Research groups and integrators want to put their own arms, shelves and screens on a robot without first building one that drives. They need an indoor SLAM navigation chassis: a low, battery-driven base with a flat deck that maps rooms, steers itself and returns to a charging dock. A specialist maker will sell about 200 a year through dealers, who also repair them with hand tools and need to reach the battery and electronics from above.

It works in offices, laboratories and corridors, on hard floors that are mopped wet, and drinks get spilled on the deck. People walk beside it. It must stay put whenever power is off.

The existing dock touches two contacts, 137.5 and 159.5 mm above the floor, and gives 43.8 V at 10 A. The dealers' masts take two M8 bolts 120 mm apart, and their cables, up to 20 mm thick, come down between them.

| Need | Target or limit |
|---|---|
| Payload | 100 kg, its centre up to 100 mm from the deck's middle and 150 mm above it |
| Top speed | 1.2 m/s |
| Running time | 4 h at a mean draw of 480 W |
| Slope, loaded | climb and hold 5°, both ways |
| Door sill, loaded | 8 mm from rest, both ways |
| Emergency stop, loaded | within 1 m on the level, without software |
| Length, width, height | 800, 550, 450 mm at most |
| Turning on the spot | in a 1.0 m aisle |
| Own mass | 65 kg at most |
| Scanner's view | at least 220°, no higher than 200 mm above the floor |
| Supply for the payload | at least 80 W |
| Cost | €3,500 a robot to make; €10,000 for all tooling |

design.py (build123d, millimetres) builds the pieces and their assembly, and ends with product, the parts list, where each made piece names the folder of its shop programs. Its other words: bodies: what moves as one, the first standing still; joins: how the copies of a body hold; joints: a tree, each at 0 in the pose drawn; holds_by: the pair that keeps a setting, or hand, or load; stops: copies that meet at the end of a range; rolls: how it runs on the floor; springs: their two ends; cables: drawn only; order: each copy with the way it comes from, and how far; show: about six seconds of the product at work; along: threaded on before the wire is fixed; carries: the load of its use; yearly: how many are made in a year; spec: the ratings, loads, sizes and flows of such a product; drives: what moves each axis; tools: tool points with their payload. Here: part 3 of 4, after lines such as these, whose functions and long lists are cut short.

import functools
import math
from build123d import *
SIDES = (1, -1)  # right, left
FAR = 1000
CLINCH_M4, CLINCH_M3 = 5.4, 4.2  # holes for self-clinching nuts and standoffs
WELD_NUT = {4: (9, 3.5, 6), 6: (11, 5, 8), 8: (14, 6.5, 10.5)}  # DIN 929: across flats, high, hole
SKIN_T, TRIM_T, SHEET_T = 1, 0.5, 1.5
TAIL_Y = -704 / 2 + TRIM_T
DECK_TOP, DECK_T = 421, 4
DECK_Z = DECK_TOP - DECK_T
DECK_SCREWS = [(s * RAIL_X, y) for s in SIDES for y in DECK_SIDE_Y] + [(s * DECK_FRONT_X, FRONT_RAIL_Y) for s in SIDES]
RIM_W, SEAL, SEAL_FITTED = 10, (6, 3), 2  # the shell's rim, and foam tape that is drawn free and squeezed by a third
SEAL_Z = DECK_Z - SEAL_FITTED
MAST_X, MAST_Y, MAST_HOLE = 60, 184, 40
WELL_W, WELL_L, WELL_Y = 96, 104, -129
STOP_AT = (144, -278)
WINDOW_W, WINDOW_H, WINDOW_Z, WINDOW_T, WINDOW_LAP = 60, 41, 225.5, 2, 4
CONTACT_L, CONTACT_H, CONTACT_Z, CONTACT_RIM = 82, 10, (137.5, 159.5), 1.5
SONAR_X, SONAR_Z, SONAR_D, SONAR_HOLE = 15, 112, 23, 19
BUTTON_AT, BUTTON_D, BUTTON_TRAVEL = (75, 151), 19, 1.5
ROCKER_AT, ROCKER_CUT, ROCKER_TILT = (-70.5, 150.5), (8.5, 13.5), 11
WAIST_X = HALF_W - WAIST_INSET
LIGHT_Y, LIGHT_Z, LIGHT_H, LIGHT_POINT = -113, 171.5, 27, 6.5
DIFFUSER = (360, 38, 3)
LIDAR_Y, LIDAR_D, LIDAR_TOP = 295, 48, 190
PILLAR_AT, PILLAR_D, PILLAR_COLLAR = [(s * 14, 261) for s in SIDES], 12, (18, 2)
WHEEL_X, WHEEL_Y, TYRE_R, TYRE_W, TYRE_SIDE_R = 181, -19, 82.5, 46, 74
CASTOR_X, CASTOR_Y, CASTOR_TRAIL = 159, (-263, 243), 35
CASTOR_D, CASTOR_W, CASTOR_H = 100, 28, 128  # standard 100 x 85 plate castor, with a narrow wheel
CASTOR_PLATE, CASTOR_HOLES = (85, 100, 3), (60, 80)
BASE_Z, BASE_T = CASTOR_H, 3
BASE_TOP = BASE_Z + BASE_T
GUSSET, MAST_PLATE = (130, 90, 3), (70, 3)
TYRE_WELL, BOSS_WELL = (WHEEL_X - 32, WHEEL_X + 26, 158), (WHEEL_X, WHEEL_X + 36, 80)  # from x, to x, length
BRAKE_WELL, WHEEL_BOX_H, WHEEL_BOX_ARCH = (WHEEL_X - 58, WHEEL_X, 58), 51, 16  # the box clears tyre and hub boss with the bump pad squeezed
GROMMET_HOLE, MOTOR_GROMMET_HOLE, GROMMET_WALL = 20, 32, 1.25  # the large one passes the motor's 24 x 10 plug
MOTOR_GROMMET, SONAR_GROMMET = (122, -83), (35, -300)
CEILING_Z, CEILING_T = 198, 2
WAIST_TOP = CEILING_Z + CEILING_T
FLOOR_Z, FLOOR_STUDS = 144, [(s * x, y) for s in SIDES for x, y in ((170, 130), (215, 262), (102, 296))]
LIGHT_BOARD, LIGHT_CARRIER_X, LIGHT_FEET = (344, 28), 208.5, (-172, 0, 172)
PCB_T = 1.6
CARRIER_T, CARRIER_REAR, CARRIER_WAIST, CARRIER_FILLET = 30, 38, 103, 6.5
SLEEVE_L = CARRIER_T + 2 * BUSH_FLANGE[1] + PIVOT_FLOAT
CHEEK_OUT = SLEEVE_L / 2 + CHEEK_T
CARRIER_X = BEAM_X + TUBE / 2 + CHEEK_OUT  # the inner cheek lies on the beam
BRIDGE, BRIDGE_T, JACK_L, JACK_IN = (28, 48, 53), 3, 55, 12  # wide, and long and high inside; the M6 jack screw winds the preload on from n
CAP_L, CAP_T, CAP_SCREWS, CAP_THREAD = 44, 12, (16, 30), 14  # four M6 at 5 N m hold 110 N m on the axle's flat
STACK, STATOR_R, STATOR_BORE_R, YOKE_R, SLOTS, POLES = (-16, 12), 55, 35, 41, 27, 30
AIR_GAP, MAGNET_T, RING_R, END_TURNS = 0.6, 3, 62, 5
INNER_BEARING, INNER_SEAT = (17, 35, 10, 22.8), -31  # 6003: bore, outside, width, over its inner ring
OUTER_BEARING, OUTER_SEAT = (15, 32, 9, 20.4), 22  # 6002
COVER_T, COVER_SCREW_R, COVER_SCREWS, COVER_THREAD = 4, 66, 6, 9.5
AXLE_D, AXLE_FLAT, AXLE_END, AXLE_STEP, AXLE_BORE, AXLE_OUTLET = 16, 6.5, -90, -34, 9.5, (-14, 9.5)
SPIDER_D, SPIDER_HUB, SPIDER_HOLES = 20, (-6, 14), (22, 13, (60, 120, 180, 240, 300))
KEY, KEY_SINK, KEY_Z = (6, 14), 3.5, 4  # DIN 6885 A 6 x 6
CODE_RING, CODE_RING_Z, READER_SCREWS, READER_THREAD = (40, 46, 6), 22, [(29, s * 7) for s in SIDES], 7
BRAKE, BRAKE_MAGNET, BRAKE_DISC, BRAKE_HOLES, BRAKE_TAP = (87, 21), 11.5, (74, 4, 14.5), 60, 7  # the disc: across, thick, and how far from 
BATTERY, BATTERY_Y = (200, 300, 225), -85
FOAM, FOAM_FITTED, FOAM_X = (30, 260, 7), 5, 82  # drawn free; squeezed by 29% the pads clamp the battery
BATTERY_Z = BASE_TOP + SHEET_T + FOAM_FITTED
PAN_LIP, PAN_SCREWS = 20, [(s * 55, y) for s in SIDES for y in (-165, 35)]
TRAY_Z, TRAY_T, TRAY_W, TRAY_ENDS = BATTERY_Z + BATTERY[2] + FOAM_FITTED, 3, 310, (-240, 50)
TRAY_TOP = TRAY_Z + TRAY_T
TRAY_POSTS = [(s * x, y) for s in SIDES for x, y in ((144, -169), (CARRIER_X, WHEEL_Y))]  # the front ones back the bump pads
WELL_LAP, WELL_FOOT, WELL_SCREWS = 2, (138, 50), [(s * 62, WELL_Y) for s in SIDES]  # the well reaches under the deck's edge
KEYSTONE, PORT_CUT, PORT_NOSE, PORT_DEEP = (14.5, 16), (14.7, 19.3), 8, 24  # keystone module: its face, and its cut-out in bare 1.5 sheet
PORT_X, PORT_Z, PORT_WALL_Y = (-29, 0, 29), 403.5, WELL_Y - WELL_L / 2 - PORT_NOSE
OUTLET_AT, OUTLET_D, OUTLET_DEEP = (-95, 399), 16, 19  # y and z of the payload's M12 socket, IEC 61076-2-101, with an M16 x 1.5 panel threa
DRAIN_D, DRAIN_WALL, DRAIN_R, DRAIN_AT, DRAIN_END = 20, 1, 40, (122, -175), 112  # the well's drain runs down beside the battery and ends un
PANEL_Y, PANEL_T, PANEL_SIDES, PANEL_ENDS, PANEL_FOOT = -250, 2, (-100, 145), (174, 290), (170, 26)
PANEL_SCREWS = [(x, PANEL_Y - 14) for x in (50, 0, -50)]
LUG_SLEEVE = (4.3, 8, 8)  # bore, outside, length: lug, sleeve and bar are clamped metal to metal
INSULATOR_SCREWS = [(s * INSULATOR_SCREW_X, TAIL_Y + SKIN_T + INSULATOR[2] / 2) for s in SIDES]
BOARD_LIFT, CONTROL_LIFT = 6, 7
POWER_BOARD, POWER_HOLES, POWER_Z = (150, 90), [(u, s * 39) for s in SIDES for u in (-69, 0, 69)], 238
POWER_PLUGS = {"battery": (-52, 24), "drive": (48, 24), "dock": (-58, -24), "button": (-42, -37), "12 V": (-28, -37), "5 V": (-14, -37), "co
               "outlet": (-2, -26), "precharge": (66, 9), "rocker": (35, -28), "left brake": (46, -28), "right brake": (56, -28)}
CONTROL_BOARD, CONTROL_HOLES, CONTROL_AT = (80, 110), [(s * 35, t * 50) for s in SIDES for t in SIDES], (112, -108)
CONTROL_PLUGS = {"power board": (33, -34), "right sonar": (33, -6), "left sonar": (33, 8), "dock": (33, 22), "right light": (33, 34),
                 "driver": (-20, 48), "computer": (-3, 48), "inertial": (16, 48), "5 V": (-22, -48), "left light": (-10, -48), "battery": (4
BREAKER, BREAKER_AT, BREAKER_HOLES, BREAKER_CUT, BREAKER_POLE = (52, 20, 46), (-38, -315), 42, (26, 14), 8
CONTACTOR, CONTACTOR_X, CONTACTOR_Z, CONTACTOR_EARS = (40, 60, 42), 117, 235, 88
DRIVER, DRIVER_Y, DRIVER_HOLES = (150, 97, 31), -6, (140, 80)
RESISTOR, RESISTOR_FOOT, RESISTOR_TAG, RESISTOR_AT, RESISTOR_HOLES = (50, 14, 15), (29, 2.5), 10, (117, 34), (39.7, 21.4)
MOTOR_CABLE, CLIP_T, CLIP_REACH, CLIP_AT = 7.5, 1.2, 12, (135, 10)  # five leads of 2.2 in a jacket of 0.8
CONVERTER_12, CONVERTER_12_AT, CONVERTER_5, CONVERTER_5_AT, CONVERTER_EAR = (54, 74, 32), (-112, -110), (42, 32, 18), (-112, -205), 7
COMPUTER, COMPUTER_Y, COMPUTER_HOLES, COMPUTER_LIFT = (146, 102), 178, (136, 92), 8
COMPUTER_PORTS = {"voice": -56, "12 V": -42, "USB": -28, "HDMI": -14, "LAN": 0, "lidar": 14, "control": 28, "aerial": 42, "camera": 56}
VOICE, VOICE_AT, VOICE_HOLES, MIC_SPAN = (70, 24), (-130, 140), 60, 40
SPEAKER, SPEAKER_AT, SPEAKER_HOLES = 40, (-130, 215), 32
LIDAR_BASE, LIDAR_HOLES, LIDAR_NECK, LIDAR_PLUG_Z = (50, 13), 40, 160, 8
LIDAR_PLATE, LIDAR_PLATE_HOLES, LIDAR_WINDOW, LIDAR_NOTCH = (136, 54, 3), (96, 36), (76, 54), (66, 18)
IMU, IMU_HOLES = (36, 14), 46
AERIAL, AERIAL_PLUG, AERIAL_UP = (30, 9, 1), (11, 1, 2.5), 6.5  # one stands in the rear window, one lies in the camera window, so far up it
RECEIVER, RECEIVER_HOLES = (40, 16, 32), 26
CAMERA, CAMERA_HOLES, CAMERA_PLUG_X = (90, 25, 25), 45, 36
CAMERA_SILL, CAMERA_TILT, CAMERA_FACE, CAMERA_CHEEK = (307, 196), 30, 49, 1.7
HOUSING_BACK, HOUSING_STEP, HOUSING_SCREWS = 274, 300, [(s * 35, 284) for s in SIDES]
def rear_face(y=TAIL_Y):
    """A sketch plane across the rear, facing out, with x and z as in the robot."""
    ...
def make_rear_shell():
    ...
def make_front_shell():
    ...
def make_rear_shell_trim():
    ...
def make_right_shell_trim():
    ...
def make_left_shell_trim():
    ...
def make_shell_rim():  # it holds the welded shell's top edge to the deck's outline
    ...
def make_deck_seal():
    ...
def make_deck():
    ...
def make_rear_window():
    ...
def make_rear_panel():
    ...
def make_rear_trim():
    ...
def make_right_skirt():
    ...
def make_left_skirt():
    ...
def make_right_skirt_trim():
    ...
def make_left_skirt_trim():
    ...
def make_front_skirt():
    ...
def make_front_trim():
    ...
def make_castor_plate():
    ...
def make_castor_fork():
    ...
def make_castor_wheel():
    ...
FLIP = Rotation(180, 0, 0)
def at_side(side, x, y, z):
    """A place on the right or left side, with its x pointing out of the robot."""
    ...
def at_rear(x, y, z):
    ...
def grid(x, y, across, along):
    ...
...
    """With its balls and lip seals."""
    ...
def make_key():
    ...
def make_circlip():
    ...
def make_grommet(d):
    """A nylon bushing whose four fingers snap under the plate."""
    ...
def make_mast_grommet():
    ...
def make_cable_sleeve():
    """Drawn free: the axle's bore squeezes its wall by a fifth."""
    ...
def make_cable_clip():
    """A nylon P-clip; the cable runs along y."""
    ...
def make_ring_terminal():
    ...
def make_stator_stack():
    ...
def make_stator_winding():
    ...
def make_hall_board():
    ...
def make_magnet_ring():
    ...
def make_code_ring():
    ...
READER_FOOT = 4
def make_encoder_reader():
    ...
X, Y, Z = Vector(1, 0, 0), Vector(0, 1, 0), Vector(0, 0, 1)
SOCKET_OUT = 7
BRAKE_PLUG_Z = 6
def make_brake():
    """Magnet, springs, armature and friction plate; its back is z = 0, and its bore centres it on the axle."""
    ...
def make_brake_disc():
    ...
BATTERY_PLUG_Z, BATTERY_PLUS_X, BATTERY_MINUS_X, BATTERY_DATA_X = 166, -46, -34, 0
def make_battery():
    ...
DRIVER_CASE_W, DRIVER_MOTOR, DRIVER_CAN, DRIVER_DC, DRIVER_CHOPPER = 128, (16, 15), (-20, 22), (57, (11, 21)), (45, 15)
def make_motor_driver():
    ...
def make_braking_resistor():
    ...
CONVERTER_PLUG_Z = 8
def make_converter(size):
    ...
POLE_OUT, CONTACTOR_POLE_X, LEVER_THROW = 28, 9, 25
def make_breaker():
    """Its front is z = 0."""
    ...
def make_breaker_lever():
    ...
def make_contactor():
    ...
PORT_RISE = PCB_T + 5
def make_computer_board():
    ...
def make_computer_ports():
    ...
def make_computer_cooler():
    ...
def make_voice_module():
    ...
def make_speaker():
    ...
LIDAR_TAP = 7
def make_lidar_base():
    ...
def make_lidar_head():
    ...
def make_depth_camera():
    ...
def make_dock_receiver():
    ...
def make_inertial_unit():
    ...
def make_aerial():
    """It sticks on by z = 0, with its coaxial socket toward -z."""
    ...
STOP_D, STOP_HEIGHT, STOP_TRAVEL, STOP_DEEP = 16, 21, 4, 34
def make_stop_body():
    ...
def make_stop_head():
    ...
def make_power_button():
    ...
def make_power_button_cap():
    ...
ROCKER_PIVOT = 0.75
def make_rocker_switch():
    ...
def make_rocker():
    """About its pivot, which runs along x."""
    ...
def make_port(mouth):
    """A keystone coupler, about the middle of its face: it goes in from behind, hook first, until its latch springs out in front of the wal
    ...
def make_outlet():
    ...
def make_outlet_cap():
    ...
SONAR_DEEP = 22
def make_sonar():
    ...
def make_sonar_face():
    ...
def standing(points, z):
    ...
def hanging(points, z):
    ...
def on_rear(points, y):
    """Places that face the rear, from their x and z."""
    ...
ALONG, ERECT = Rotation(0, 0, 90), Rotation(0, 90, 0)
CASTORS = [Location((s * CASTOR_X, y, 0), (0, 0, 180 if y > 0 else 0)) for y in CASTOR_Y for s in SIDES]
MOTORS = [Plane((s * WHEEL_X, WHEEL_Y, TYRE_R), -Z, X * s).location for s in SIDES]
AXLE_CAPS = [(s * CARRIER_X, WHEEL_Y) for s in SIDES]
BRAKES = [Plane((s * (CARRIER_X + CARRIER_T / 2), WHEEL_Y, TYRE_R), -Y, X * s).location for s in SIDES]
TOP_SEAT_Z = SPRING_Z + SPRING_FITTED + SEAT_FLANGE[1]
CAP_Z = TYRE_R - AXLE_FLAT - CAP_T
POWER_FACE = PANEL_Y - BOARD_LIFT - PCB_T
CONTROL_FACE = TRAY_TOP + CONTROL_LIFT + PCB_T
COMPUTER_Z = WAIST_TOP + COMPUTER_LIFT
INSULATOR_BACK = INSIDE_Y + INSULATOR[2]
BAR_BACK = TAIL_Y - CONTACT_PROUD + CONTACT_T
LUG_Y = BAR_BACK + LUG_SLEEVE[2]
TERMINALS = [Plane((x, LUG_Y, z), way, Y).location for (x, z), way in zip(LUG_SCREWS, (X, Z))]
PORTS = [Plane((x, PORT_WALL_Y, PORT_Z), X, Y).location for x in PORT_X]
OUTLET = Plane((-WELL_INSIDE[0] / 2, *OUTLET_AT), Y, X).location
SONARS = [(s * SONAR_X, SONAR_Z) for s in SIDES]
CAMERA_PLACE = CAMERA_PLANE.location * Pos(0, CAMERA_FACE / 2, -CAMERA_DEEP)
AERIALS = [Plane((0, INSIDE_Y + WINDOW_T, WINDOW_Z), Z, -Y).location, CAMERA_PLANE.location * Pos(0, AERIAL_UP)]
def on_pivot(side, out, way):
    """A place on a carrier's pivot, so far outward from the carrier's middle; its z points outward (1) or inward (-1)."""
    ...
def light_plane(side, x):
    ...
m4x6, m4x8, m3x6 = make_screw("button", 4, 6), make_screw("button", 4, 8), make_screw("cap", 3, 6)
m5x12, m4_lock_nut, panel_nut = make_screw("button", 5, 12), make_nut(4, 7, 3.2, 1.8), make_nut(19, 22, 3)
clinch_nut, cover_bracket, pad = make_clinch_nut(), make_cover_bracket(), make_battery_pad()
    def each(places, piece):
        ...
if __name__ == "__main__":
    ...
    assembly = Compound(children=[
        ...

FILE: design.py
        *each([at_side(s, sum(TYRE_WELL[:2]) / 2, WHEEL_Y, BASE_TOP + WHEEL_BOX_H) * Rotation(0, 180, 0) for s in SIDES], make_wheel_box()),  # Wheel box
        *each(hanging(SPRINGS, BRIDGE_Z + BRIDGE_T), make_spring_bridge()),  # Spring bridge
        Pos(0, MAST_Y, DECK_Z - MAST_PLATE[1]) * make_mast_plate(),  # Mast plate-1
        *each(standing(SKIRT_SCREWS, BASE_TOP) + hanging(WAIST_SCREWS + LIGHT_SCREWS, BASE_Z), make_weld_nut(4)),  # Cover weld nut
        *each(hanging(PAN_SCREWS, BASE_Z) + hanging(SPRINGS, BRIDGE_Z), make_weld_nut(6)),  # Base weld nut
        *each(standing(CASTOR_BOLTS, BASE_TOP), make_weld_nut(8)),  # Castor weld nut
        *each(hanging(MAST_NUTS, DECK_Z - MAST_PLATE[1]), make_weld_nut(8)),  # Mast weld nut
        *each(standing(DECK_SCREWS, DECK_Z), make_rivet_nut()),  # Deck rivet nut
        Pos(*SONAR_GROMMET, BASE_TOP) * make_grommet(GROMMET_HOLE),  # Grommet-1
        *each(standing(MOTOR_GROMMETS, BASE_TOP), make_grommet(MOTOR_GROMMET_HOLE)),  # Motor grommet
        Pos(0, MAST_Y, DECK_Z) * make_mast_grommet(),  # Mast grommet-1

        *each(CASTORS, make_castor_plate()),  # Castor plate
        *each(CASTORS, make_castor_fork()),  # Castor fork
        *each([c * Pos(0, -CASTOR_TRAIL, CASTOR_D / 2) * ERECT for c in CASTORS], make_castor_wheel()),  # Castor wheel
        *each(hanging(CASTOR_BOLTS, CASTOR_H - CASTOR_PLATE[2]), make_bolt(8, 16)),  # Castor bolt

        *each([Pos(s * CARRIER_X, 0, 0) for s in SIDES], make_axle_carrier()),  # Axle carrier
        *each([on_pivot(s, way * CARRIER_T / 2, way) for s in SIDES for way in SIDES], make_bush()),  # Pivot bush
        *each([on_pivot(s, -SLEEVE_L / 2, 1) for s in SIDES], make_pivot_sleeve()),  # Pivot sleeve
        *each([on_pivot(s, CHEEK_OUT, 1) for s in SIDES], make_bolt(10, 55)),  # Pivot bolt
        *each([on_pivot(s, -CHEEK_OUT, -1) for s in SIDES], make_nut(10, 16, 8.4, 3)),  # Pivot nut
        *each(hanging(STOP_PADS, BASE_Z), make_stop_pad()),  # Stop pad
        *each(standing(SPRINGS, SPRING_Z), make_spring()),  # Spring
        *each(standing(SPRINGS, CARRIER_WAIST) + hanging(SPRINGS, TOP_SEAT_Z), make_spring_seat()),  # Spring seat
        *each(hanging(SPRINGS, CARRIER_FOOT), make_screw("cap", 6, 35)),  # Seat screw
        *each(standing(SPRINGS, TOP_SEAT_Z - JACK_IN + JACK_L), make_bolt(6, JACK_L)),  # Jack screw
        *each(standing(SPRINGS, BRIDGE_Z + BRIDGE_T) + standing(SPRINGS, TOP_SEAT_Z), make_nut(6, 10, 5.2)),  # Jack nut
        *each(standing(AXLE_CAPS, CAP_Z), make_axle_cap()),  # Axle cap
        *each([p for x, y in AXLE_CAPS for p in hanging(grid(x, y, *CAP_SCREWS), CAP_Z)], make_screw("cap", 6, 25)),  # Axle cap screw

        *each(MOTORS, make_motor_axle()),  # Motor axle
        *each([m * Plane((KEY_SINK - SPIDER_D / 2, 0, KEY_Z), Z, -X).location for m in MOTORS], make_key()),  # Key
        *each(MOTORS, make_stator_carrier()),  # Stator carrier
        *each([m * Pos(0, 0, SPIDER_HUB[0] - 1.2) for m in MOTORS], make_circlip()),  # Circlip
        *each(MOTORS, make_stator_stack()),  # Stator stack
        *each(MOTORS, make_stator_winding()),  # Stator winding
        *each(MOTORS, make_hall_board()),  # Hall board
        *each(MOTORS, make_encoder_reader()),  # Encoder reader
        *each([m * p for m in MOTORS for p in standing(READER_SCREWS, SPIDER_HUB[1] + READER_FOOT)], make_screw("cap", 3, 10)),  # Reader screw
        *each([m * Pos(0, 0, AXLE_END) for m in MOTORS], make_cable_sleeve()),  # Cable sleeve
        *each([m * Pos(-SPIDER_D / 2, 0, AXLE_OUTLET[0]) * ERECT for m in MOTORS], make_cable_sleeve()),  # Lead sleeve
        *each([m * Pos(0, 0, INNER_SEAT) for m in MOTORS], make_inner_ring(INNER_BEARING)),  # Cover bearing inner ring
        *each([m * Pos(0, 0, INNER_SEAT) for m in MOTORS], make_outer_ring(INNER_BEARING)),  # Cover bearing outer ring
        *each([m * Pos(0, 0, OUTER_SEAT) for m in MOTORS], make_inner_ring(OUTER_BEARING)),  # Hub bearing inner ring
        *each([m * Pos(0, 0, OUTER_SEAT) for m in MOTORS], make_outer_ring(OUTER_BEARING)),  # Hub bearing outer ring
        *each(MOTORS, make_hub_shell()),  # Hub shell
        *each(MOTORS, make_magnet_ring()),  # Magnet ring
        *each([m * Pos(0, 0, CODE_RING_Z) for m in MOTORS], make_code_ring()),  # Encoder ring
        *each(MOTORS, make_tyre()),  # Tyre
        *each(MOTORS, make_hub_cover()),  # Hub cover
        *each([m * p for m in MOTORS for p in hanging(COVER_PLACES, -HUB_HALF - COVER_T)], make_screw("button", 4, 12)),  # Hub screw
        *each(BRAKES, make_brake()),  # Brake
        *each(BRAKES, make_brake_disc()),  # Brake disc
        *each([b * p for b in BRAKES for p in hanging([(s * BRAKE_HOLES / 2, 0) for s in SIDES], -CARRIER_T)], make_screw("cap", 5, 35)),  # Brake screw

        rear_face(INSIDE_Y).location * make_contact_insulator(),  # Contact insulator-1
        *each(on_rear([(0, z) for z in CONTACT_Z], BAR_BACK), make_contact_bar()),  # Contact bar
        *each(on_rear(LUG_SCREWS, LUG_Y), ring(*LUG_SLEEVE)),  # Lug sleeve
        *each(TERMINALS, make_ring_terminal()),  # Ring terminal
        *each([t * Pos(0, 0, 0.8) for t in TERMINALS], make_screw("cap", 4, 16)),  # Lug screw
        *each([p * FLIP for p in on_rear(BAR_SCREWS, INSULATOR_BACK)], make_screw("cap", 4, 12)),  # Contact screw
        *each(hanging(INSULATOR_SCREWS, BASE_Z), make_screw("button", 4, 12)),  # Insulator screw

        make_power_panel(),  # Power panel-1
        *each(standing(PANEL_SCREWS, BASE_TOP + PANEL_T) + [p * FLIP for p in on_rear(CONTACTOR_SCREWS, PANEL_Y + PANEL_T)], clinch_nut),  # Panel clinch nut
        *each(on_rear(POWER_SCREWS, PANEL_Y + PANEL_T), ring(3, CLINCH_M3, PANEL_T + BOARD_LIFT)),  # Power standoff
        on_rear([(0, POWER_Z)], PANEL_Y - BOARD_LIFT)[0] * make_power_board(),  # Power board-1
        *each(on_rear(POWER_SCREWS, POWER_FACE), m3x6),  # Power board screw
        on_rear([(CONTACTOR_X, CONTACTOR_Z)], PANEL_Y)[0] * make_contactor(),  # Contactor-1
        *each(on_rear(CONTACTOR_SCREWS, PANEL_Y - 3), m4x8),  # Contactor screw
        Pos(*BREAKER_AT, BASE_TOP) * make_breaker(),  # Breaker-1
        Location((*BREAKER_AT, BASE_TOP), (0, -LEVER_THROW, 0)) * make_breaker_lever(),  # Breaker lever-1
        *each(hanging(BREAKER_SCREWS, BASE_Z), make_screw("cap", 3, 8)),  # Breaker screw
        *each(hanging(PANEL_SCREWS, BASE_Z), m4x8),  # Power panel screw

        Pos(0, LIDAR_Y, BASE_Z - LIDAR_PLATE[2]) * make_lidar_plate(),  # Lidar plate-1
        Pos(0, LIDAR_Y, BASE_Z) * make_lidar_base(),  # Lidar base-1
        Pos(0, LIDAR_Y, LIDAR_NECK) * make_lidar_head(),  # Lidar head-1
        *each(hanging(LIDAR_SCREWS, BASE_Z - LIDAR_PLATE[2]), make_screw("cap", 3, 8)),  # Lidar screw
        *each(hanging(LIDAR_PLATE_SCREWS, BASE_Z - LIDAR_PLATE[2]), m3x6),  # Lidar plate screw
        Pos(0, WHEEL_Y, BASE_Z) * make_inertial_unit(),  # Inertial unit-1
        *each(hanging(IMU_SCREWS, BASE_Z - 3), m3x6),  # Inertial unit screw
        *each(AERIALS, make_aerial()),  # Aerial

        *each([at_side(-s, -LIGHT_CARRIER_X, LIGHT_Y, BASE_TOP) for s in SIDES], make_light_carrier()),  # Light carrier
        *each([light_plane(s, LIGHT_CARRIER_X + SHEET_T) for s in SIDES], make_light_board()),  # Light board
        *each(standing(LIGHT_SCREWS, BASE_TOP + SHEET_T), m4x8),  # Light screw
        make_right_bezel(),  # Right bezel-1
        make_left_bezel(),  # Left bezel-1
        *each([light_plane(s, WAIST_X - SHEET_T - DIFFUSER[2]) for s in SIDES], make_diffuser()),  # Diffuser
        make_waist_band(),  # Waist band-1
        make_waist_wall(),  # Waist wall-1
        *each(hanging(SHELL_SCREWS[:len(REAR_SHELL_BRACKETS)], WAIST_TOP - SHEET_T) + hanging(CEILING_SCREWS, CEILING_Z - SHEET_T), clinch_nut),  # Waist clinch nut
        *each(standing(WAIST_SCREWS, BASE_TOP + SHEET_T), m4x8),  # Waist screw
        Pos(*RECEIVER_AT, WAIST_TOP) * make_dock_receiver(),  # Dock receiver-1
        *each(hanging([(s * RECEIVER_HOLES / 2, RECEIVER_AT[1]) for s in SIDES], WAIST_TOP - SHEET_T), m3x6),  # Receiver screw

        Pos(0, 0, FLOOR_Z) * make_slot_floor(),  # Slot floor-1
        *each(hanging(FLOOR_STUDS, FLOOR_Z + SKIN_T), make_stud(4, 25)),  # Floor stud
        *each(standing(FLOOR_STUDS, BASE_TOP), ring(4.3, 8, FLOOR_Z - BASE_TOP)),  # Floor spacer
        *each(hanging(FLOOR_STUDS, BASE_Z), m4_lock_nut),  # Floor nut
        *each(standing(PILLAR_AT, BASE_TOP), make_pillar()),  # Pillar
        *each(hanging(PILLAR_AT, BASE_Z) + standing(PILLAR_AT, WAIST_TOP), m5x12),  # Pillar screw
        Pos(0, 0, CEILING_Z) * make_slot_ceiling(),  # Slot ceiling-1
        *each(hanging(SHELL_SCREWS[len(REAR_SHELL_BRACKETS):], CEILING_Z), clinch_nut),  # Ceiling clinch nut
        *each(standing(CEILING_SCREWS, WAIST_TOP), m4x6),  # Ceiling screw
        *each(standing(COMPUTER_SCREWS + VOICE_SCREWS, CEILING_Z), ring(3, CLINCH_M3, CEILING_T + COMPUTER_LIFT)),  # Computer standoff
        Pos(0, COMPUTER_Y, COMPUTER_Z) * make_computer_board(),  # Computer board-1
        Pos(0, COMPUTER_Y, COMPUTER_Z) * make_computer_ports(),  # Computer ports-1
        Pos(0, COMPUTER_Y, COMPUTER_Z) * make_computer_cooler(),  # Computer cooler-1
        Pos(*VOICE_AT, COMPUTER_Z) * make_voice_module(),  # Voice module-1
        *each(standing(COMPUTER_SCREWS + VOICE_SCREWS, COMPUTER_Z + PCB_T), m3x6),  # Computer screw
        Pos(*SPEAKER_AT, WAIST_TOP) * make_speaker(),  # Speaker-1
        *each(standing(SPEAKER_SCREWS, CEILING_Z), make_stud(3, 10)),  # Speaker stud
        *each(standing(SPEAKER_SCREWS, WAIST_TOP + 2), make_nut(3, 5.5, 2.4, 1.6)),  # Speaker nut
        make_camera_housing(),  # Camera housing-1
        *each(hanging(HOUSING_SCREWS, WAIST_TOP), make_insert()),  # Housing insert
        *each(hanging(HOUSING_SCREWS, CEILING_Z), m4x8),  # Housing screw
        CAMERA_PLACE * make_depth_camera(),  # Depth camera-1
        *each([CAMERA_PLACE * p for p in hanging([(s * CAMERA_HOLES / 2, 0) for s in SIDES], -CAMERA_WALL)], make_screw("cap", 3, 8)),  # Camera screw
        CAMERA_PLANE.location * Pos(0, CAMERA_FACE / 2) * make_camera_window(),  # Camera window-1

        Pos(0, BATTERY_Y, BASE_TOP) * make_battery_tray(),  # Battery tray-1
        *each(standing(PAN_SCREWS, BASE_TOP + SHEET_T), make_screw("button", 6, 10)),  # Battery tray screw
        *each([Pos(s * FOAM_X, BATTERY_Y, z) for z in (BASE_TOP + SHEET_T, TRAY_Z - FOAM[2]) for s in SIDES], pad),  # Battery pad
        Pos(0, BATTERY_Y, BATTERY_Z) * make_battery(),  # Battery-1
        *each(standing(TRAY_POSTS, BASE_TOP), make_long_tray_post()),  # Long tray post
        *each(hanging(TRAY_POSTS, BASE_Z) + standing(TRAY_POSTS, TRAY_TOP), m5x12),  # Tray post screw
        Pos(0, 0, TRAY_Z) * make_electronics_tray(),  # Electronics tray-1
        Pos(0, DRIVER_Y, TRAY_TOP) * make_motor_driver(),  # Motor driver-1
        Pos(*RESISTOR_AT, TRAY_TOP) * make_braking_resistor(),  # Braking resistor-1
        *each(standing(RESISTOR_SCREWS, TRAY_Z), make_stud(3, 12)),  # Resistor stud
        *each(standing(RESISTOR_SCREWS, TRAY_TOP + RESISTOR_FOOT[1]), make_nut(3, 5.5, 2.4, 1.6)),  # Resistor nut
        Pos(*CONVERTER_12_AT, TRAY_TOP) * make_converter(CONVERTER_12),  # Computer converter-1
        Pos(*CONVERTER_5_AT, TRAY_TOP) * make_converter(CONVERTER_5),  # Logic converter-1
        *each([at_rear(s * CLIP_AT[0], CLIP_AT[1], TRAY_TOP) for s in SIDES], make_cable_clip()),  # Cable clip
        *each(standing(TRAY_STUDS, TRAY_Z), make_stud(4, 12)),  # Tray stud
        *each(standing(DRIVER_SCREWS + CONVERTER_SCREWS, TRAY_TOP + 3) + standing(WELL_SCREWS, WELL_Z) + standing(CLIP_SCREWS, TRAY_TOP + 2 * CLIP_T), m4_lock_nut),  # Tray nut
        *each(standing(CONTROL_SCREWS, TRAY_Z), ring(3, CLINCH_M3, TRAY_T + CONTROL_LIFT)),  # Control standoff
        Pos(*CONTROL_AT, CONTROL_FACE - PCB_T) * make_control_board(),  # Control board-1
        *each(standing(CONTROL_SCREWS, CONTROL_FACE), m3x6),  # Control board screw
        Pos(0, WELL_MID_Y, WELL_Z) * make_port_well(),  # Port well-1
        Pos(0, WELL_Y, TRAY_TOP) * make_well_foot(),  # Well foot-1
        Pos(DRAIN_MOUTH[0], DRAIN_AT[1], DRAIN_Z) * make_drain_pipe(),  # Drain pipe-1
        Pos(0, WELL_MID_Y, DECK_Z - SEAL[1]) * make_well_seal(),  # Well seal-1
        PORTS[0] * make_port((12.5, 5.5)),  # USB port-1
        PORTS[1] * make_port((14, 4.6)),  # HDMI port-1
        PORTS[2] * make_port((11.8, 8.5)),  # LAN port-1
        OUTLET * make_outlet(),  # Outlet-1
        OUTLET * make_outlet_cap(),  # Outlet cap-1
        OUTLET * Pos(0, 0, -SHEET_T) * FLIP * make_nut(OUTLET_D, 19, 3),  # Outlet nut-1

        make_rear_panel(),  # Rear panel-1
        make_rear_trim(),  # Rear trim-1
        *each(on_rear(SONARS, TAIL_Y), make_sonar()),  # Sonar
        *each(on_rear(SONARS, TAIL_Y), make_sonar_face()),  # Sonar face
        on_rear([BUTTON_AT], TAIL_Y)[0] * make_power_button(),  # Power button-1
        on_rear([BUTTON_AT], TAIL_Y)[0] * make_power_button_cap(),  # Power button cap-1
        *each([p * FLIP for p in on_rear(SONARS + [BUTTON_AT], INSIDE_Y)], panel_nut),  # Panel nut
        on_rear([ROCKER_AT], TAIL_Y)[0] * make_rocker_switch(),  # Rocker switch-1
        on_rear([ROCKER_AT], TAIL_Y - ROCKER_PIVOT)[0] * Rotation(ROCKER_TILT, 0, 0) * make_rocker(),  # Rocker-1
        make_right_skirt(),  # Right skirt-1
        make_left_skirt(),  # Left skirt-1
        make_front_skirt(),  # Front skirt-1
        make_right_skirt_trim(),  # Right skirt trim-1
        make_left_skirt_trim(),  # Left skirt trim-1
        make_front_trim(),  # Front trim-1
        *each(SKIRT_BRACKETS + REAR_SHELL_BRACKETS + FRONT_SHELL_BRACKETS, cover_bracket),  # Cover bracket
        *each(NOSE_BRACKETS, make_nose_bracket()),  # Nose bracket
        *each(hanging(SKIRT_SCREWS, BASE_Z - SHEET_T), m4x8),  # Skirt screw

        make_rear_shell(),  # Rear shell-1
        make_front_shell(),  # Front shell-1
        Pos(0, 0, SEAL_Z - SHEET_T) * make_shell_rim(),  # Shell rim-1
        Pos(0, 0, SEAL_Z) * make_deck_seal(),  # Deck seal-1
        make_rear_shell_trim(),  # Rear shell trim-1
        make_right_shell_trim(),  # Right shell trim-1
        make_left_shell_trim(),  # Left shell trim-1
        on_rear([(0, WINDOW_Z)], INSIDE_Y + WINDOW_T)[0] * make_rear_window(),  # Rear window-1
        *each(standing(SHELL_SCREWS, WAIST_TOP + SHEET_T), m4x6),  # Shell screw
        Pos(0, 0, DECK_Z) * make_deck(),  # Deck-1
        *each(standing(DECK_SCREWS, DECK_TOP), make_screw("sunk", 4, 16)),  # Deck screw
        Pos(*STOP_AT, DECK_TOP) * make_stop_body(),  # Stop button body-1
        Pos(*STOP_AT, DECK_TOP) * make_stop_head(),  # Stop button head-1
        Pos(*STOP_AT, DECK_Z) * FLIP * make_nut(STOP_D, 19, 4),  # Stop button nut-1
    ])


def copies(name, last, first=1):
    return [f"{name}-{k}" for k in range(first, last + 1)]


def made(name, material, finish, **more):
    return {name: {"folder": name.lower().replace(" ", "_"), "material": material, "finish": finish, **more}}


def bought(name, sold_as, finish=None, grams=None, material=None, **more):
    given = {"finish": finish, "grams": grams, "material": material}
    return {name: {"bought": sold_as, **{k: v for k, v in given.items() if v}, **more}}


def thread(male, d, pitch, start, end):
    return {"male": male, "d": d, "pitch": pitch, "from": list(start), "to": list(end)}


def tapped_m3(points, depth):
    return [thread(False, 3, 0.5, (x, y, 0), (x, y, depth)) for x, y in points]


def put(names, way=Z, travel=40, **more):
    return {"put": [names] if isinstance(names, str) else names, **(more or {"from": list(way), "travel": travel})}


def group(name, first, *steps):
    return {"group": name, "steps": [{"put": [first] if isinstance(first, str) else first}, *steps]}


def joined(how, one, many):
    return [[other, one, how] for other in many]


def paired(how, these, those):
    return [[a, b, how] for a, b in zip(these, those)]


def lead(d, finish, *corners, body="frame", carried=FAR):
    """A cable through corners, each rounded to 3.2 diameters; the first `carried` corners move with body."""
    points, through = [Vector(c) for c in corners], []
    for k, point in enumerate(points):
        before = (point - points[k - 1]).normalized() if k else None
        after = (points[k + 1] - point).normalized() if k < len(points) - 1 else None
        if before is None or after is None:
            marks = [(point, after if before is None else before)]
        else:
            cut = 3.2 * d * math.tan(math.radians(before.get_angle(after)) / 2)
            marks = [(point - before * cut, before), (point + after * cut, after)]
        through += [[body if k < carried else "frame", [round(v, 1) for v in at], [round(v, 3) for v in way]] for at, way in marks]
    return {"d": d, "finish": finish, "through": through}


def power_plug(name, depth, pole=0):
    """The end of a cable at a socket of the power board, and the corner behind it."""
    u, v = POWER_PLUGS[name]
    return (u + pole, depth, POWER_Z + v), (u + pole, POWER_FACE, POWER_Z + v)


PLUG_X, PLUG_Y = ({name: CONTROL_AT[k] + at[k] for name, at in CONTROL_PLUGS.items()} for k in (0, 1))


def control_plug(name, height):
    return (PLUG_X[name], PLUG_Y[name], height), (PLUG_X[name], PLUG_Y[name], CONTROL_FACE)


def computer_plug(name, depth=80):
    x, z = COMPUTER_PORTS[name], COMPUTER_Z + PORT_RISE
    return (x, depth, z), (x, COMPUTER_Y - COMPUTER[1] / 2 + SOCKET_OUT - 1, z)


def from_control(name, lane_z):
    """Out of the control board's right edge, down past the tray, and aft at that height."""
    above, plug = control_plug(name, 390)
    return plug, above, (DROP_X, *above[1:]), (DROP_X, above[1], lane_z + 26), (LANE_X, above[1] - 20, lane_z)


RED, BLACK, GREY, BLUE = "red plastic", "black plastic", "grey plastic", "blue plastic"
DROP_X, LANE_X, XT60_POLE = 161, 153, 3.6
POLE_Y, BATTERY_PLUG = PANEL_Y - POLE_OUT, (BATTERY_Y - BATTERY[1] / 2 - 1, BATTERY_Z + BATTERY_PLUG_Z)
BREAKER_IN, BREAKER_OUT = [(BREAKER_AT[0] - s * BREAKER_POLE, BREAKER_AT[1], BASE_TOP + BREAKER[2] + 1) for s in SIDES]
CONTACTOR_TOP, CONTACTOR_FOOT = CONTACTOR_Z + CONTACTOR[1] / 2 + 1, CONTACTOR_Z - CONTACTOR[1] / 2 - 1
DRIVER_BACK, (DRIVER_PLUS, DRIVER_MINUS) = DRIVER_Y - DRIVER[1] / 2 - 1, [TRAY_TOP + z for z in DRIVER_DC[1]]
CONVERTER_Z, STOP_TAB_Z = TRAY_TOP + CONVERTER_PLUG_Z, DECK_TOP - STOP_DEEP
VOICE_Z, INERTIAL_Z = COMPUTER_Z + PCB_T + 4, BASE_Z - IMU[1] / 2 - 1
PRECHARGE_X, INERTIAL_RISER, BRAKE_RISER = CONTACTOR_X + CONTACTOR_POLE_X + 3.3, *[(MOTOR_GROMMET[0] + out, MOTOR_GROMMET[1] - 8) for out in (-7, 7)]
OVER_DRAIN, BRAKE_LANE = 399, (106, 165)
CHOPPER_PLUG, RESISTOR_Z = Vector(DRIVER_CHOPPER[0], DRIVER_Y + DRIVER[1] / 2 + 1, TRAY_TOP + DRIVER_CHOPPER[1]), TRAY_TOP + RESISTOR[2] / 2
RESISTOR_NEAR, RESISTOR_FAR = [RESISTOR_AT[0] - s * (RESISTOR[0] / 2 + RESISTOR_TAG - 1) for s in SIDES]


def converter_plug(at, size, side):
    return at[0], at[1] + side * (size[1] / 2 + 1), CONVERTER_Z


def motor_cables(side, k):
    """Phases, Hall sensors, encoder and thermistor in one jacket, and its leads inside the hub."""
    motor, carrier = MOTORS[k], ("right carrier", "left carrier")[k]
    local = lambda *p: (motor * Pos(*p)).position
    gx, gy, y, z = side * MOTOR_GROMMET[0], MOTOR_GROMMET[1], DRIVER_Y + DRIVER_MOTOR[0], TRAY_TOP + DRIVER_MOTOR[1]
    out, (wx, wy), links = AXLE_OUTLET[0], SPIDER_WINDOWS[1], STACK[0] - END_TURNS + 2

    def inner(finish, turn, *corners):
        across, up = 1.9 * math.sin(math.radians(turn)), 1.9 * math.cos(math.radians(turn))
        return lead(2.2, finish, *[local(*p) for p in ((up, across, out - 12), (up, across, out + up), (-17, across, out + up), *corners)], body=carrier)
    loop, riser = side * 62, side * 182
    clipped = [(x, CLIP_AT[1], TRAY_TOP + CLIP_T + MOTOR_CABLE / 2) for x in (riser, side * (CLIP_AT[0] - 20))]
    return [lead(MOTOR_CABLE, BLACK, local(0, 0, out - 12), (loop, WHEEL_Y, TYRE_R), (loop, gy, TYRE_R), (gx, gy, TYRE_R), (gx, gy, 200), (riser, y, z - 55), *clipped,
                 (side * 92, y, z), (side * (DRIVER_CASE_W / 2 + 1), y, z), body=carrier, carried=2),
            *[inner(finish, turn, (-28, y, links), (-math.sqrt((YOKE_R - 1.5) ** 2 - y ** 2), y, links)) for finish, turn, y in ((BLUE, 288, -8), ("yellow plastic", 216, -3), ("green plastic", 144, 3))],
            inner(BLACK, 0, (-27, 0, links), (-35, 0, links - 3), (-43, 0, links - 3)),
            inner(GREY, 72, (-23, 12, out), (wx, wy, out), (wx, wy, 16), (22, 19, 16), (26, 11, 16))]


def brake_cable(side, k, *way):
    """A loop for the carrier's swing, up through the motor's bushing, and aft beside the battery."""
    plug, (x, y), (lane, z) = (BRAKES[k] * Pos(BRAKE[0] / 2 + 0.5, 0, BRAKE_PLUG_Z)).position, BRAKE_RISER, BRAKE_LANE
    return lead(3, GREY, plug, plug - Y * 50, (side * x, y, 112), (side * x, y, z), (side * lane, y - 40, z), (side * lane, -268, z), *way, body=f"{HANDS[k]} carrier", carried=1)


def aerial_cable(k, *way):
    """Coaxial, from an aerial to one of the computer's two aerial sockets."""
    start = [(AERIALS[k] * Pos(*AERIAL_PLUG[:2], -back)).position for back in (AERIAL_PLUG[2], 38)]
    return lead(2, BLACK, *start, *way[:-1], *[Vector(point) + X * (5 * k - 2.5) for point in computer_plug("aerial", way[-1])])


def port_cable(name, x, lane, back, front=55):
    y = PORT_WALL_Y - PORT_DEEP + 8
    drop, plug = computer_plug(name)
    return lead(4, BLACK, (x, y, PORT_Z), (x, back, PORT_Z), (lane, back, 410), (lane, front, 410), (drop[0], drop[1], 360), drop, plug)

def suspension_steps(k, side):
    """One hub motor, built aside with its brake and clamped under its carrier. A press with shell and axle held on one line feeds the stator along the axle into the magnets."""
    n, out = k + 1, X * side
    name = lambda piece: f"{piece}-{n}"
    bearing = lambda which: [name(f"{which} bearing inner ring"), name(f"{which} bearing outer ring")]
    hand = ("right", "left")[k]
    return [
        group(f"{hand} stator", name("Stator carrier"),
              put([name("Stator stack"), name("Stator winding"), name("Hall board")], -out, 50),
              put(name("Encoder reader"), out), put(copies("Reader screw", 2 * n, 2 * n - 1), out)),
        # the hub bearing is pressed onto the bare axle, with the anvil under its inner ring
        group(f"{hand} axle", name("Motor axle"), put(bearing("Hub"), out), put(name("Key"), Z)),
        group(f"{hand} cover", name("Hub cover"), put(bearing("Cover"), out)),
        group(f"{hand} motor", name("Hub shell"), put(name("Tyre"), out, 70),  # the coated shell goes into the tyre's mould
              put(f"@{hand} axle", -out, 70),  # a tube over axle and key presses on the outer ring, with the shell's cap on a padded anvil
              put(name("Encoder ring"), -out, 130), put(name("Magnet ring"), -out, 110),
              put(f"@{hand} stator", -out, 130), put(name("Circlip"), -out, 90), put(name("Lead sleeve"), path=[[0, 0, 8], list(-out * 90)]),
              put(f"@{hand} cover", -out, 70),  # pushed on by its bearing's inner ring, against a collet on the axle's free end
              put(copies("Hub screw", COVER_SCREWS * n, COVER_SCREWS * k + 1), -out, 70),
              put([name("Brake"), name("Brake disc")], -out, 70), put(name("Cable sleeve"), -out)),
        put(f"@{hand} motor", -Z, 200), put(name("Axle cap"), -Z, 100), put(copies("Axle cap screw", 4 * n, 4 * k + 1), -Z, 110),
        put(pair("Brake screw", k), path=[list(-out * 45), [0, 0, -110]])]


def past_fork(side):
    """The way of a castor's bolt round its fork."""
    return [[0, 0, -30], [side * 8, 0, 0], [0, 0, -130]]


def pair(name, k):
    """The two copies of the right (0) or left (1) side."""
    return copies(name, 2 * k + 2, 2 * k + 1)


def carrier_steps(k, side):
    """One carrier, hung between its cheeks under its spring. The jack screw stands back until then, so that the spring is slack."""
    n, out, hand, bushes = k + 1, X * side, HANDS[k], pair("Pivot bush", k)
    return [group(f"{hand} jack", f"Jack screw-{n}", put(f"Jack nut-{n}", -Z, 60)), put(f"@{hand} jack", Z, 305),
            put(f"Jack nut-{n + 2}", -Z, 80), put(f"Spring seat-{n + 2}", -Z, 80), put(f"Spring-{n}", -Z, 80),
            group(f"{hand} carrier", f"Axle carrier-{n}", put(bushes[0], out), put(bushes[1], -out), put(f"Pivot sleeve-{n}", out), put(f"Spring seat-{n}"), put(f"Seat screw-{n}", -Z)),
            put(f"@{hand} carrier", -Z, 160), put(f"Pivot bolt-{n}", out, 150), put(f"Pivot nut-{n}", path=[list(-out * 25), [0, 0, -110]])]


def castor_unit(k):
    return [f"Castor plate-{k}", f"Castor fork-{k}", f"Castor wheel-{k}"]


STEEL, SHEET, ALLOY, BAR = "mild steel S235", "steel DC01", "aluminium 5052-H32", "aluminium 6061-T6"
WHITE_COAT, BLACK_COAT, FRAME_COAT = "#f4f4f4 paint", "#0c0c0d paint", "#2a2b2d paint"
CASTOR = "swivel castor, top plate 100 x 85, 100 x 28 rubber, 70 kg"
MOTOR = "frameless outer-rotor motor 124 x 28, 27 slots, 30 poles, 36 V 300 W, 8 N m, Hall sensors and thermistor"
ENCODER = "magnetic encoder ring and reader 46, bore 40, 1024 lines, 5 V"
LIDAR = "spinning 360 degree lidar unit with its motor, 48 mm, 30 m, 10 Hz, USB 5 V 2.5 W"
COMPUTER_UNIT = "3.5 inch single-board computer with guarded fan cooler, USB, HDMI, LAN, Wi-Fi, 12 V 25 W"
STOP = "emergency stop button 16 mm, 30 mm head, twist release, 2 NC, 5 A"
SONAR = "sealed ultrasonic range sensor M19, 40 kHz, 5 V"
BUTTON = "latching push button M19 with a wide flat cap, 60 V 5 A"
MAIN_SWITCH = "panel-mount DC circuit breaker switch 60 V 40 A"
ROCKER = "miniature snap-in rocker switch, changeover with spring return, cut-out 13.5 x 8.5, 48 V DC 2 A"
BRAKE_UNIT = "flat spring-applied holding brake 8 N m, 87 x 21, disc with a 34 square hole, coil 36 V 20 W"
HANDS, CORNERS = ("right", "left"), ("rear right", "rear left", "front right", "front left")
COVER_NUTS = copies("Cover weld nut", len(BASE_NUTS[4]))
CAMERA_OUT = CAMERA_PLANE.z_dir
CAMERA_PLUG = (CAMERA_PLACE * Pos(-CAMERA_PLUG_X, 0, 2)).position

product = {
    "name": "SLAM navigation robot chassis",
    "yearly": 200,
    "pieces": {
        **{n: p for name in ("Base plate", "Beam", "Outrigger", "Tie", "Upright", "Side rail", "Cross rail", "Front rail", "Gusset", "Mast plate", "Pivot cheek", "Spring bridge") for n, p in made(name, STEEL, FRAME_COAT).items()},
        **{n: p for name in ("Rear shell", "Front shell", "Shell rim", "Rear panel", "Right skirt", "Left skirt", "Cover bracket") for n, p in made(name, SHEET, WHITE_COAT).items()},
        **{n: p for name in ("Rear shell trim", "Right shell trim", "Left shell trim", "Rear trim", "Right skirt trim", "Left skirt trim", "Front trim") for n, p in made(name, "stainless steel 304", "chrome").items()},
        **{n: p for name in ("Waist band", "Waist wall", "Slot floor", "Port well", "Well foot") for n, p in made(name, SHEET, BLACK_COAT).items()}, **made("Wheel box", SHEET, FRAME_COAT),
        **made("Drain pipe", "stainless steel 304", BLACK_COAT), **made("Spring", "spring steel", "blackened steel"), **made("Spring seat", "free-cutting steel 11SMnPb30", "blackened steel"),
        **made("Front skirt", SHEET, "#e4e4e4 paint"), **made("Nose bracket", SHEET, "#e4e4e4 paint"),
        **made("Deck", ALLOY, "#262626 paint"), **made("Slot ceiling", ALLOY, BLACK_COAT),
        **made("Right bezel", ALLOY, "#b9babc paint"), **made("Left bezel", ALLOY, "#b9babc paint"),
        **made("Light carrier", ALLOY, "aluminium"), **made("Power panel", ALLOY, "aluminium"), **made("Electronics tray", ALLOY, "aluminium"), **made("Lidar plate", ALLOY, "aluminium"),
        # the diffusers are opal and have the colour of their light; the two dark windows pass infrared
        **made("Diffuser", "acrylic", "#00f5ff plastic"), **made("Rear window", "acrylic", "#1c1c1e plastic"), **made("Camera window", "acrylic", "#1c1c1e plastic"),
        **made("Camera housing", "PA12", "#f4f4f4 plastic"), **made("Pillar", "stainless steel 303", "stainless steel"),
        **made("Contact insulator", "acetal (POM)", BLACK), **made("Contact bar", "copper", "copper"),
        **made("Axle carrier", BAR, "aluminium"), **made("Axle cap", STEEL, "blackened steel"),
        **made("Pivot sleeve", "stainless steel 303", "stainless steel"), **made("Stop pad", "rubber NBR", "black rubber"),
        **made("Motor axle", "steel C45", "steel"), **made("Stator carrier", BAR, "aluminium"),
        **made("Hub shell", BAR, "#1f1f20 paint"), **made("Hub cover", BAR, "#1f1f20 paint"), **made("Tyre", "rubber NR", "black rubber"),
        **made("Battery tray", SHEET, "zinc steel"), **made("Battery pad", "foam", "dark grey foam"),
        **made("Long tray post", BAR, "aluminium"),
        **made("Power board", "FR4", "green"), **made("Control board", "FR4", "green"), **made("Light board", "FR4", "white"),

        **bought("Castor plate", CASTOR, "black paint", 280, "steel"), **bought("Castor fork", CASTOR, "#1f1f20 paint", 260, "steel"), **bought("Castor wheel", CASTOR, "black rubber", 220, "rubber"),
        **bought("Stator stack", MOTOR, "steel", 720, "laminated silicon steel"), **bought("Stator winding", MOTOR, "copper", 330, "copper"),
        **bought("Hall board", MOTOR, "green", 6, "FR4"), **bought("Magnet ring", MOTOR, "nickel", 480, "steel ring with neodymium magnets"),
        **bought("Encoder reader", ENCODER, BLACK, 5, "PBT"), **bought("Encoder ring", ENCODER, "blackened steel", 18, "steel"),
        **bought("Brake", BRAKE_UNIT, "blackened steel", 760, "steel", threads=[thread(False, 5, 0.8, (s * BRAKE_HOLES / 2, 0, 0), (s * BRAKE_HOLES / 2, 0, BRAKE_TAP)) for s in SIDES]),
        **bought("Brake disc", BRAKE_UNIT, "blackened steel", 50, "steel with friction linings"),
        # both bearings are the sealed kind, 2RS
        **bought("Cover bearing inner ring", "BEARING 6003"), **bought("Cover bearing outer ring", "BEARING 6003"),
        **bought("Hub bearing inner ring", "BEARING 6002"), **bought("Hub bearing outer ring", "BEARING 6002"),
        **bought("Key", "parallel key DIN6885 A 6 x 6 x 14, steel C45", "steel", 3.6, "steel C45"),
        **bought("Circlip", "shaft circlip DIN 471 20 x 1.2, groove 19 x 1.3", "blackened steel", 1.3, "spring steel", flexible=True),
        **bought("Pivot bush", "flanged composite bush 16 x 18 x 12, flange 24", "tin-plated steel", 6.29, "mild steel strip with sintered bronze and PTFE lining"),
        **bought("Grommet", "nylon snap bushing for a 20 mm hole, 3 mm panel", BLACK, 0.8, "PA6", flexible=True),
        **bought("Motor grommet", "nylon snap bushing for a 32 mm hole, 3 mm panel", BLACK, 1.4, "PA6", flexible=True),
        **bought("Mast grommet", "rubber grommet, blind, for a 30 mm hole, 30 x 24, 3 mm panel", "black rubber", 5, "rubber"),
        **{n: p for name in ("Cable sleeve", "Lead sleeve") for n, p in bought(name, "rubber grommet sleeve for a 9.5 mm hole, 7.5 mm cable", "black rubber", 0.4, "rubber").items()},
        **bought("Cable clip", "nylon P-clip 8 mm, 10 wide, M4, black", BLACK, 0.75, "PA6", flexible=True),
        **{n: p for name, grams in (("Deck seal", 4), ("Well seal", 0.8)) for n, p in bought(name, "soft self-adhesive foam tape 6 x 3, cut to length", "black foam", grams, "foam").items()},
        **{n: p for name, d, pitch, grams in (("Cover", 4, 0.7, 1.1), ("Base", 6, 1, 2.5), ("Castor", 8, 1.25, 5.3), ("Mast", 8, 1.25, 5.3))
           for n, p in bought(f"{name} weld nut", f"hexagon weld nut DIN 929 M{d}, unplated", FRAME_COAT, grams, STEEL, threads=[thread(False, d, pitch, (0, 0, -0.7), (0, 0, WELD_NUT[d][1]))]).items()},
        **bought("Deck rivet nut", "blind rivet nut M4, reduced head, sheet 0.5-3, steel", "zinc steel", 1.1, "zinc steel", set=True, threads=[thread(False, 4, 0.7, (0, 0, -4.2), (0, 0, -8.7))]),
        **bought("Lug sleeve", "brass spacer sleeve 4.3 x 8 x 8", "brass", 2.4, "brass"),
        **bought("Ring terminal", "uninsulated crimp ring lug M4, 2.5 mm2, long barrel", "tin", 1, "copper"),
        **bought("Battery", "LiFePO4 battery pack 38.4 V 62.5 Ah 2400 Wh, with protection board (BMS) and thermistors", "#2358b8 plastic", 18750, "cased cells"),
        **bought("Breaker", MAIN_SWITCH, BLACK, 70, "PA6", threads=tapped_m3([(s * BREAKER_HOLES / 2, 0) for s in SIDES], 7)), **bought("Breaker lever", MAIN_SWITCH, BLACK, 1, "PA6"),
        **bought("Contactor", "DC contactor 60 V 50 A, coil 36 V 3 W, with an auxiliary make contact 48 V 2 A", BLACK, 190, "PA6"),
        **bought("Motor driver", "dual hub-motor servo driver 24-48 V, 2 x 15 A, 30 A peak, CAN, enable input 12-60 V, with a 47 V 15 A brake chopper", "black paint", 450, "aluminium"),
        **bought("Braking resistor", "aluminium-housed wirewound resistor 3.3 ohm 50 W", "#b8963c paint", 32, "aluminium"),
        **bought("Computer converter", "DC-DC converter 30-60 V to 12 V 10 A", "aluminium", 260, "aluminium"),
        **bought("Logic converter", "DC-DC converter 30-60 V to 5 V 3 A", "aluminium", 55, "aluminium"),
        **bought("Computer board", COMPUTER_UNIT, "green", 110, "FR4"), **bought("Computer ports", COMPUTER_UNIT, "steel", 40, "steel"), **bought("Computer cooler", COMPUTER_UNIT, "black paint", 140, "aluminium"),
        **bought("Voice module", "USB voice module with two microphones and a 3 W amplifier, 5 V", "blue plastic", 14, "FR4"),
        **bought("Speaker", "rear-mounting loudspeaker 40 mm square with plug, 4 ohm, 3 W", "blackened steel", 32, "steel"),
        **bought("Lidar base", LIDAR, BLACK, 90, "PC-ABS", threads=tapped_m3(grid(0, 0, LIDAR_HOLES, LIDAR_HOLES), LIDAR_TAP)), **bought("Lidar head", LIDAR, BLACK, 40, "PC"),
        **bought("Depth camera", "stereo depth camera 90 x 25 x 25, USB 5 V 2 W", "aluminium", 72, "aluminium", threads=tapped_m3([(s * CAMERA_HOLES / 2, 0) for s in SIDES], 6)),
        **bought("Dock receiver", "infrared docking receiver, two beams, 5 V", BLACK, 16, "ABS", threads=tapped_m3([(s * RECEIVER_HOLES / 2, 0) for s in SIDES], 7)),
        **bought("Inertial unit", "nine-axis inertial sensor unit, serial, 5 V", "#d8661c paint", 35, "aluminium"),
        **bought("Aerial", "self-adhesive flat Wi-Fi antenna 30 x 9, 2.4 and 5 GHz, with coaxial socket", BLACK, 0.6, "FR4"),
        **bought("Sonar", SONAR, BLACK, 10, "PBT", threads=[thread(True, SONAR_HOLE, 1, (0, 0, 0), (0, 0, -SONAR_DEEP))]), **bought("Sonar face", SONAR, "#c8c8c8 paint", 1, "aluminium"),
        **bought("Power button", BUTTON, "#2a2a2a paint", 21, "aluminium", threads=[thread(True, BUTTON_D, 1, (0, 0, 0), (0, 0, -16))]), **bought("Power button cap", BUTTON, "#d0d0d0 paint", 2, "aluminium"),
        **bought("Panel nut", "panel nut M19 x 1, 22 across flats", "nickel", 4, "brass", threads=[thread(False, 19, 1, (0, 0, 0), (0, 0, 3))]),
        **bought("Rocker switch", ROCKER, BLACK, 1.5, "PA6"), **bought("Rocker", ROCKER, BLACK, 0.5, "PA6"),
        **bought("Stop button body", STOP, "#e0262b plastic", 10, "PA6", threads=[thread(True, STOP_D, 1, (0, 0, -0.5), (0, 0, -12))]), **bought("Stop button head", STOP, "#e0262b plastic", 7, "PA6"),
        **bought("Stop button nut", "panel nut M16 x 1, 19 across flats", "nickel", 3, "brass", threads=[thread(False, STOP_D, 1, (0, 0, 0), (0, 0, 4))]),
        **{n: p for kind in ("USB", "HDMI", "LAN") for n, p in bought(f"{kind} port", f"snap-in keystone coupler, {kind}", "white plastic", 7, "ABS").items()},
        **bought("Outlet", "circular connector M12 A, 4 pins, panel, front mount, 250 V, 4 A", "nickel", 20, "brass",
                 threads=[thread(True, OUTLET_D, 1.5, (0, 0, 0), (0, 0, 4 - OUTLET_DEEP)), thread(False, 12, 1, (0, 0, 4), (0, 0, -5))]),
        **bought("Outlet cap", "sealing screw cap for an M12 socket, IP67", BLACK, 1.6, "PA6", threads=[thread(True, 12, 1, (0, 0, 4), (0, 0, -3))]),
        **bought("Outlet nut", "panel nut M16 x 1.5, 19 across flats", "nickel", 2.8, "brass", threads=[thread(False, OUTLET_D, 1.5, (0, 0, 0), (0, 0, 3))]),
        **bought("Floor spacer", "spacer sleeve 4.3 x 8 x 13", "aluminium", 1.3, "aluminium"), **bought("Floor stud", "STUD M4x25", BLACK_COAT), **bought("Speaker stud", "STUD M3x10", BLACK_COAT),
        **bought("Deck screw", "ISO10642 M4x16", "blackened steel"), **bought("Hub screw", "ISO7380 M4x12", "blackened steel"), **bought("Axle cap screw", "ISO4762 M6x25", "blackened steel"),
        **{name: {"bought": size} for size, names in {
            "ISO4017 M8x16": ["Castor bolt"], "ISO4017 M10x55": ["Pivot bolt"], f"ISO4017 M6x{JACK_L}": ["Jack screw"], "ISO4032 M6": ["Jack nut"], "ISO4762 M6x35": ["Seat screw"], "ISO4762 M5x35": ["Brake screw"],
            "ISO7040 M10": ["Pivot nut"], "ISO10511 M4": ["Floor nut", "Tray nut"], "ISO10511 M3": ["Speaker nut", "Resistor nut"],
            "ISO7380 M6x10": ["Battery tray screw"], "ISO7380 M5x12": ["Pillar screw", "Tray post screw"],
            "ISO4762 M4x16": ["Lug screw"], "ISO4762 M4x12": ["Contact screw"], "ISO7380 M4x12": ["Insulator screw"],
            "ISO7380 M4x8": ["Contactor screw", "Power panel screw", "Housing screw", "Light screw", "Waist screw", "Skirt screw"], "ISO7380 M4x6": ["Ceiling screw", "Shell screw"],
            "ISO4762 M3x10": ["Reader screw"], "ISO4762 M3x8": ["Lidar screw", "Camera screw", "Breaker screw"],
            "ISO4762 M3x6": ["Power board screw", "Inertial unit screw", "Receiver screw", "Computer screw", "Lidar plate screw", "Control board screw"],
            "CLINCH M4": ["Panel clinch nut", "Waist clinch nut", "Ceiling clinch nut"], "STANDOFF M3x8": ["Power standoff"], "STANDOFF M3x10": ["Computer standoff", "Control standoff"],
            "STUD M4x12": ["Tray stud"], "STUD M3x12": ["Resistor stud"], "INSERT M4x6": ["Housing insert"]}.items() for name in names},
    },
    "bodies": {
        "frame": ["Base plate-1"],
        **{f"{hand} carrier": [f"{piece}-{k + 1}" for piece in ("Axle carrier", "Spring seat", "Seat screw", "Brake", "Axle cap", "Motor axle", "Key", "Stator carrier", "Circlip", "Stator stack", "Stator winding", "Hall board",
                                                               "Encoder reader", "Cable sleeve", "Lead sleeve", "Cover bearing inner ring", "Hub bearing inner ring")]
           + pair("Pivot bush", k) + pair("Brake screw", k) + copies("Axle cap screw", 4 * k + 4, 4 * k + 1) + pair("Reader screw", k)
           for k, hand in enumerate(HANDS)},
        **{f"{hand} hub": [f"{piece}-{k + 1}" for piece in ("Hub shell", "Tyre", "Magnet ring", "Encoder ring", "Hub cover", "Brake disc", "Cover bearing outer ring", "Hub bearing outer ring")]
           + copies("Hub screw", COVER_SCREWS * (k + 1), COVER_SCREWS * k + 1) for k, hand in enumerate(HANDS)},
        **{f"{corner} fork": [f"Castor fork-{k + 1}"] for k, corner in enumerate(CORNERS)},
        **{f"{corner} roller": [f"Castor wheel-{k + 1}"] for k, corner in enumerate(CORNERS)},
        "lidar head": ["Lidar head-1"], "stop head": ["Stop button head-1"], "power cap": ["Power button cap-1"], "rocker": ["Rocker-1"], "breaker lever": ["Breaker lever-1"],
    },
    "joins": [
        # screws in plain threads take medium thread-locking compound
        # the nuts are projection-welded to the flat plates; then the frame is MIG-welded in a jig
        *joined("weld", "Base plate-1", COVER_NUTS + copies("Base weld nut", 4) + copies("Castor weld nut", 16)), *joined("weld", "Mast plate-1", copies("Mast weld nut", 2)),
        *paired("weld", copies("Base weld nut", 6, 5), copies("Spring bridge", 2)),
        *joined("weld", "Base plate-1", copies("Beam", 2) + copies("Outrigger", 8) + copies("Tie", 3) + copies("Upright", 4) + ["Pivot cheek-2", "Pivot cheek-3"] + copies("Wheel box", 2) + copies("Spring bridge", 2)),
        *joined("weld", "Outrigger-3", pair("Pivot cheek", 0)), *joined("weld", "Outrigger-7", pair("Pivot cheek", 1)),
        *joined("weld", "Beam-1", copies("Outrigger", 4) + copies("Tie", 3) + ["Pivot cheek-1"]), *joined("weld", "Beam-2", copies("Outrigger", 8, 5) + copies("Tie", 3) + ["Pivot cheek-4"]),
        *[j for k in (1, 2) for j in joined("weld", f"Side rail-{k}", copies("Upright", 2 * k, 2 * k - 1) + copies("Cross rail", 2) + ["Front rail-1", "Mast plate-1"] + pair("Gusset", k - 1))],
        *paired("weld", copies("Gusset", 4), copies("Upright", 4)),
        *paired("stake", copies("Deck rivet nut", 6), ["Side rail-1"] * 2 + ["Side rail-2"] * 2 + ["Front rail-1"] * 2),
        # the shell's seams are TIG-welded and ground flush, its rim is tacked in from the inside, and brackets are spot-welded
        ["Rear shell-1", "Front shell-1", "weld"], *joined("weld", "Shell rim-1", ["Rear shell-1", "Front shell-1"]),
        *joined("weld", "Right skirt-1", copies("Cover bracket", 3)), *joined("weld", "Left skirt-1", copies("Cover bracket", 6, 4)), *joined("weld", "Rear panel-1", copies("Cover bracket", 8, 7)),
        *joined("weld", "Rear shell-1", copies("Cover bracket", 14, 9)), *joined("weld", "Front shell-1", copies("Cover bracket", 18, 15)), *joined("weld", "Front skirt-1", copies("Nose bracket", 2)),
        # trims, windows, diffusers, aerials, light boards and pads go on with acrylic tape, drawn without thickness
        ["Rear shell trim-1", "Rear shell-1", "glue"], *joined("glue", "Front shell-1", ["Right shell trim-1", "Left shell trim-1"]),
        *paired("glue", ["Rear trim-1", "Right skirt trim-1", "Left skirt trim-1", "Front trim-1", "Rear window-1", "Camera window-1", "Aerial-1", "Aerial-2"],
                ["Rear panel-1", "Right skirt-1", "Left skirt-1", "Front skirt-1", "Rear shell-1", "Camera housing-1", "Rear window-1", "Camera window-1"]),
        *paired("glue", copies("Diffuser", 2) + copies("Light board", 2), ["Right bezel-1", "Left bezel-1"] + copies("Light carrier", 2)),
        *joined("glue", "Battery tray-1", copies("Battery pad", 2)), *joined("glue", "Electronics tray-1", copies("Battery pad", 4, 3)),
        ["Deck seal-1", "Shell rim-1", "glue"], ["Well seal-1", "Deck-1", "glue"], *joined("weld", "Port well-1", ["Well foot-1", "Drain pipe-1"]),
        *[[f"{a}-{k}", f"{b}-{k}", how] for k in (1, 2) for a, b, how in (
            ("Stator stack", "Stator carrier", "glue"), ("Magnet ring", "Hub shell", "glue"), ("Encoder ring", "Hub shell", "glue"), ("Tyre", "Hub shell", "overmould"),
            ("Cover bearing inner ring", "Motor axle", "press"), ("Hub bearing inner ring", "Motor axle", "press"), ("Cover bearing outer ring", "Hub cover", "press"),
            ("Hub bearing outer ring", "Hub shell", "press"), ("Circlip", "Motor axle", "snap"), ("Cable sleeve", "Motor axle", "press"), ("Lead sleeve", "Motor axle", "press"))],
        # suspension
        *[j for k in (0, 1) for j in joined("press", f"Axle carrier-{k + 1}", pair("Pivot bush", k))],
        *joined("glue", "Base plate-1", copies("Stop pad", 4)),
        ["Computer ports-1", "Computer board-1", "solder"], ["Computer cooler-1", "Computer board-1", "glue"],
        # clinched fasteners, heat-set inserts and snap-in fittings
        *joined("press", "Power panel-1", copies("Panel clinch nut", 5) + copies("Power standoff", 6)),
        *paired("press", copies("Waist clinch nut", 10), ["Right bezel-1"] * 2 + ["Left bezel-1"] * 2 + ["Waist band-1"] * 2 + ["Waist wall-1"] * 4),
        *joined("press", "Slot ceiling-1", copies("Ceiling clinch nut", 4) + copies("Computer standoff", 6) + copies("Speaker stud", 4)), *joined("press", "Slot floor-1", copies("Floor stud", 6)),
        *joined("press", "Electronics tray-1", copies("Control standoff", 4) + copies("Tray stud", 12) + copies("Resistor stud", 2)), *joined("press", "Camera housing-1", copies("Housing insert", 2)),
        *joined("snap", "Base plate-1", ["Grommet-1"] + copies("Motor grommet", 2)), ["Mast grommet-1", "Mast plate-1", "snap"],
        *joined("snap", "Port well-1", ["USB port-1", "HDMI port-1", "LAN port-1"]), ["Rocker switch-1", "Rear panel-1", "snap"],
    ],
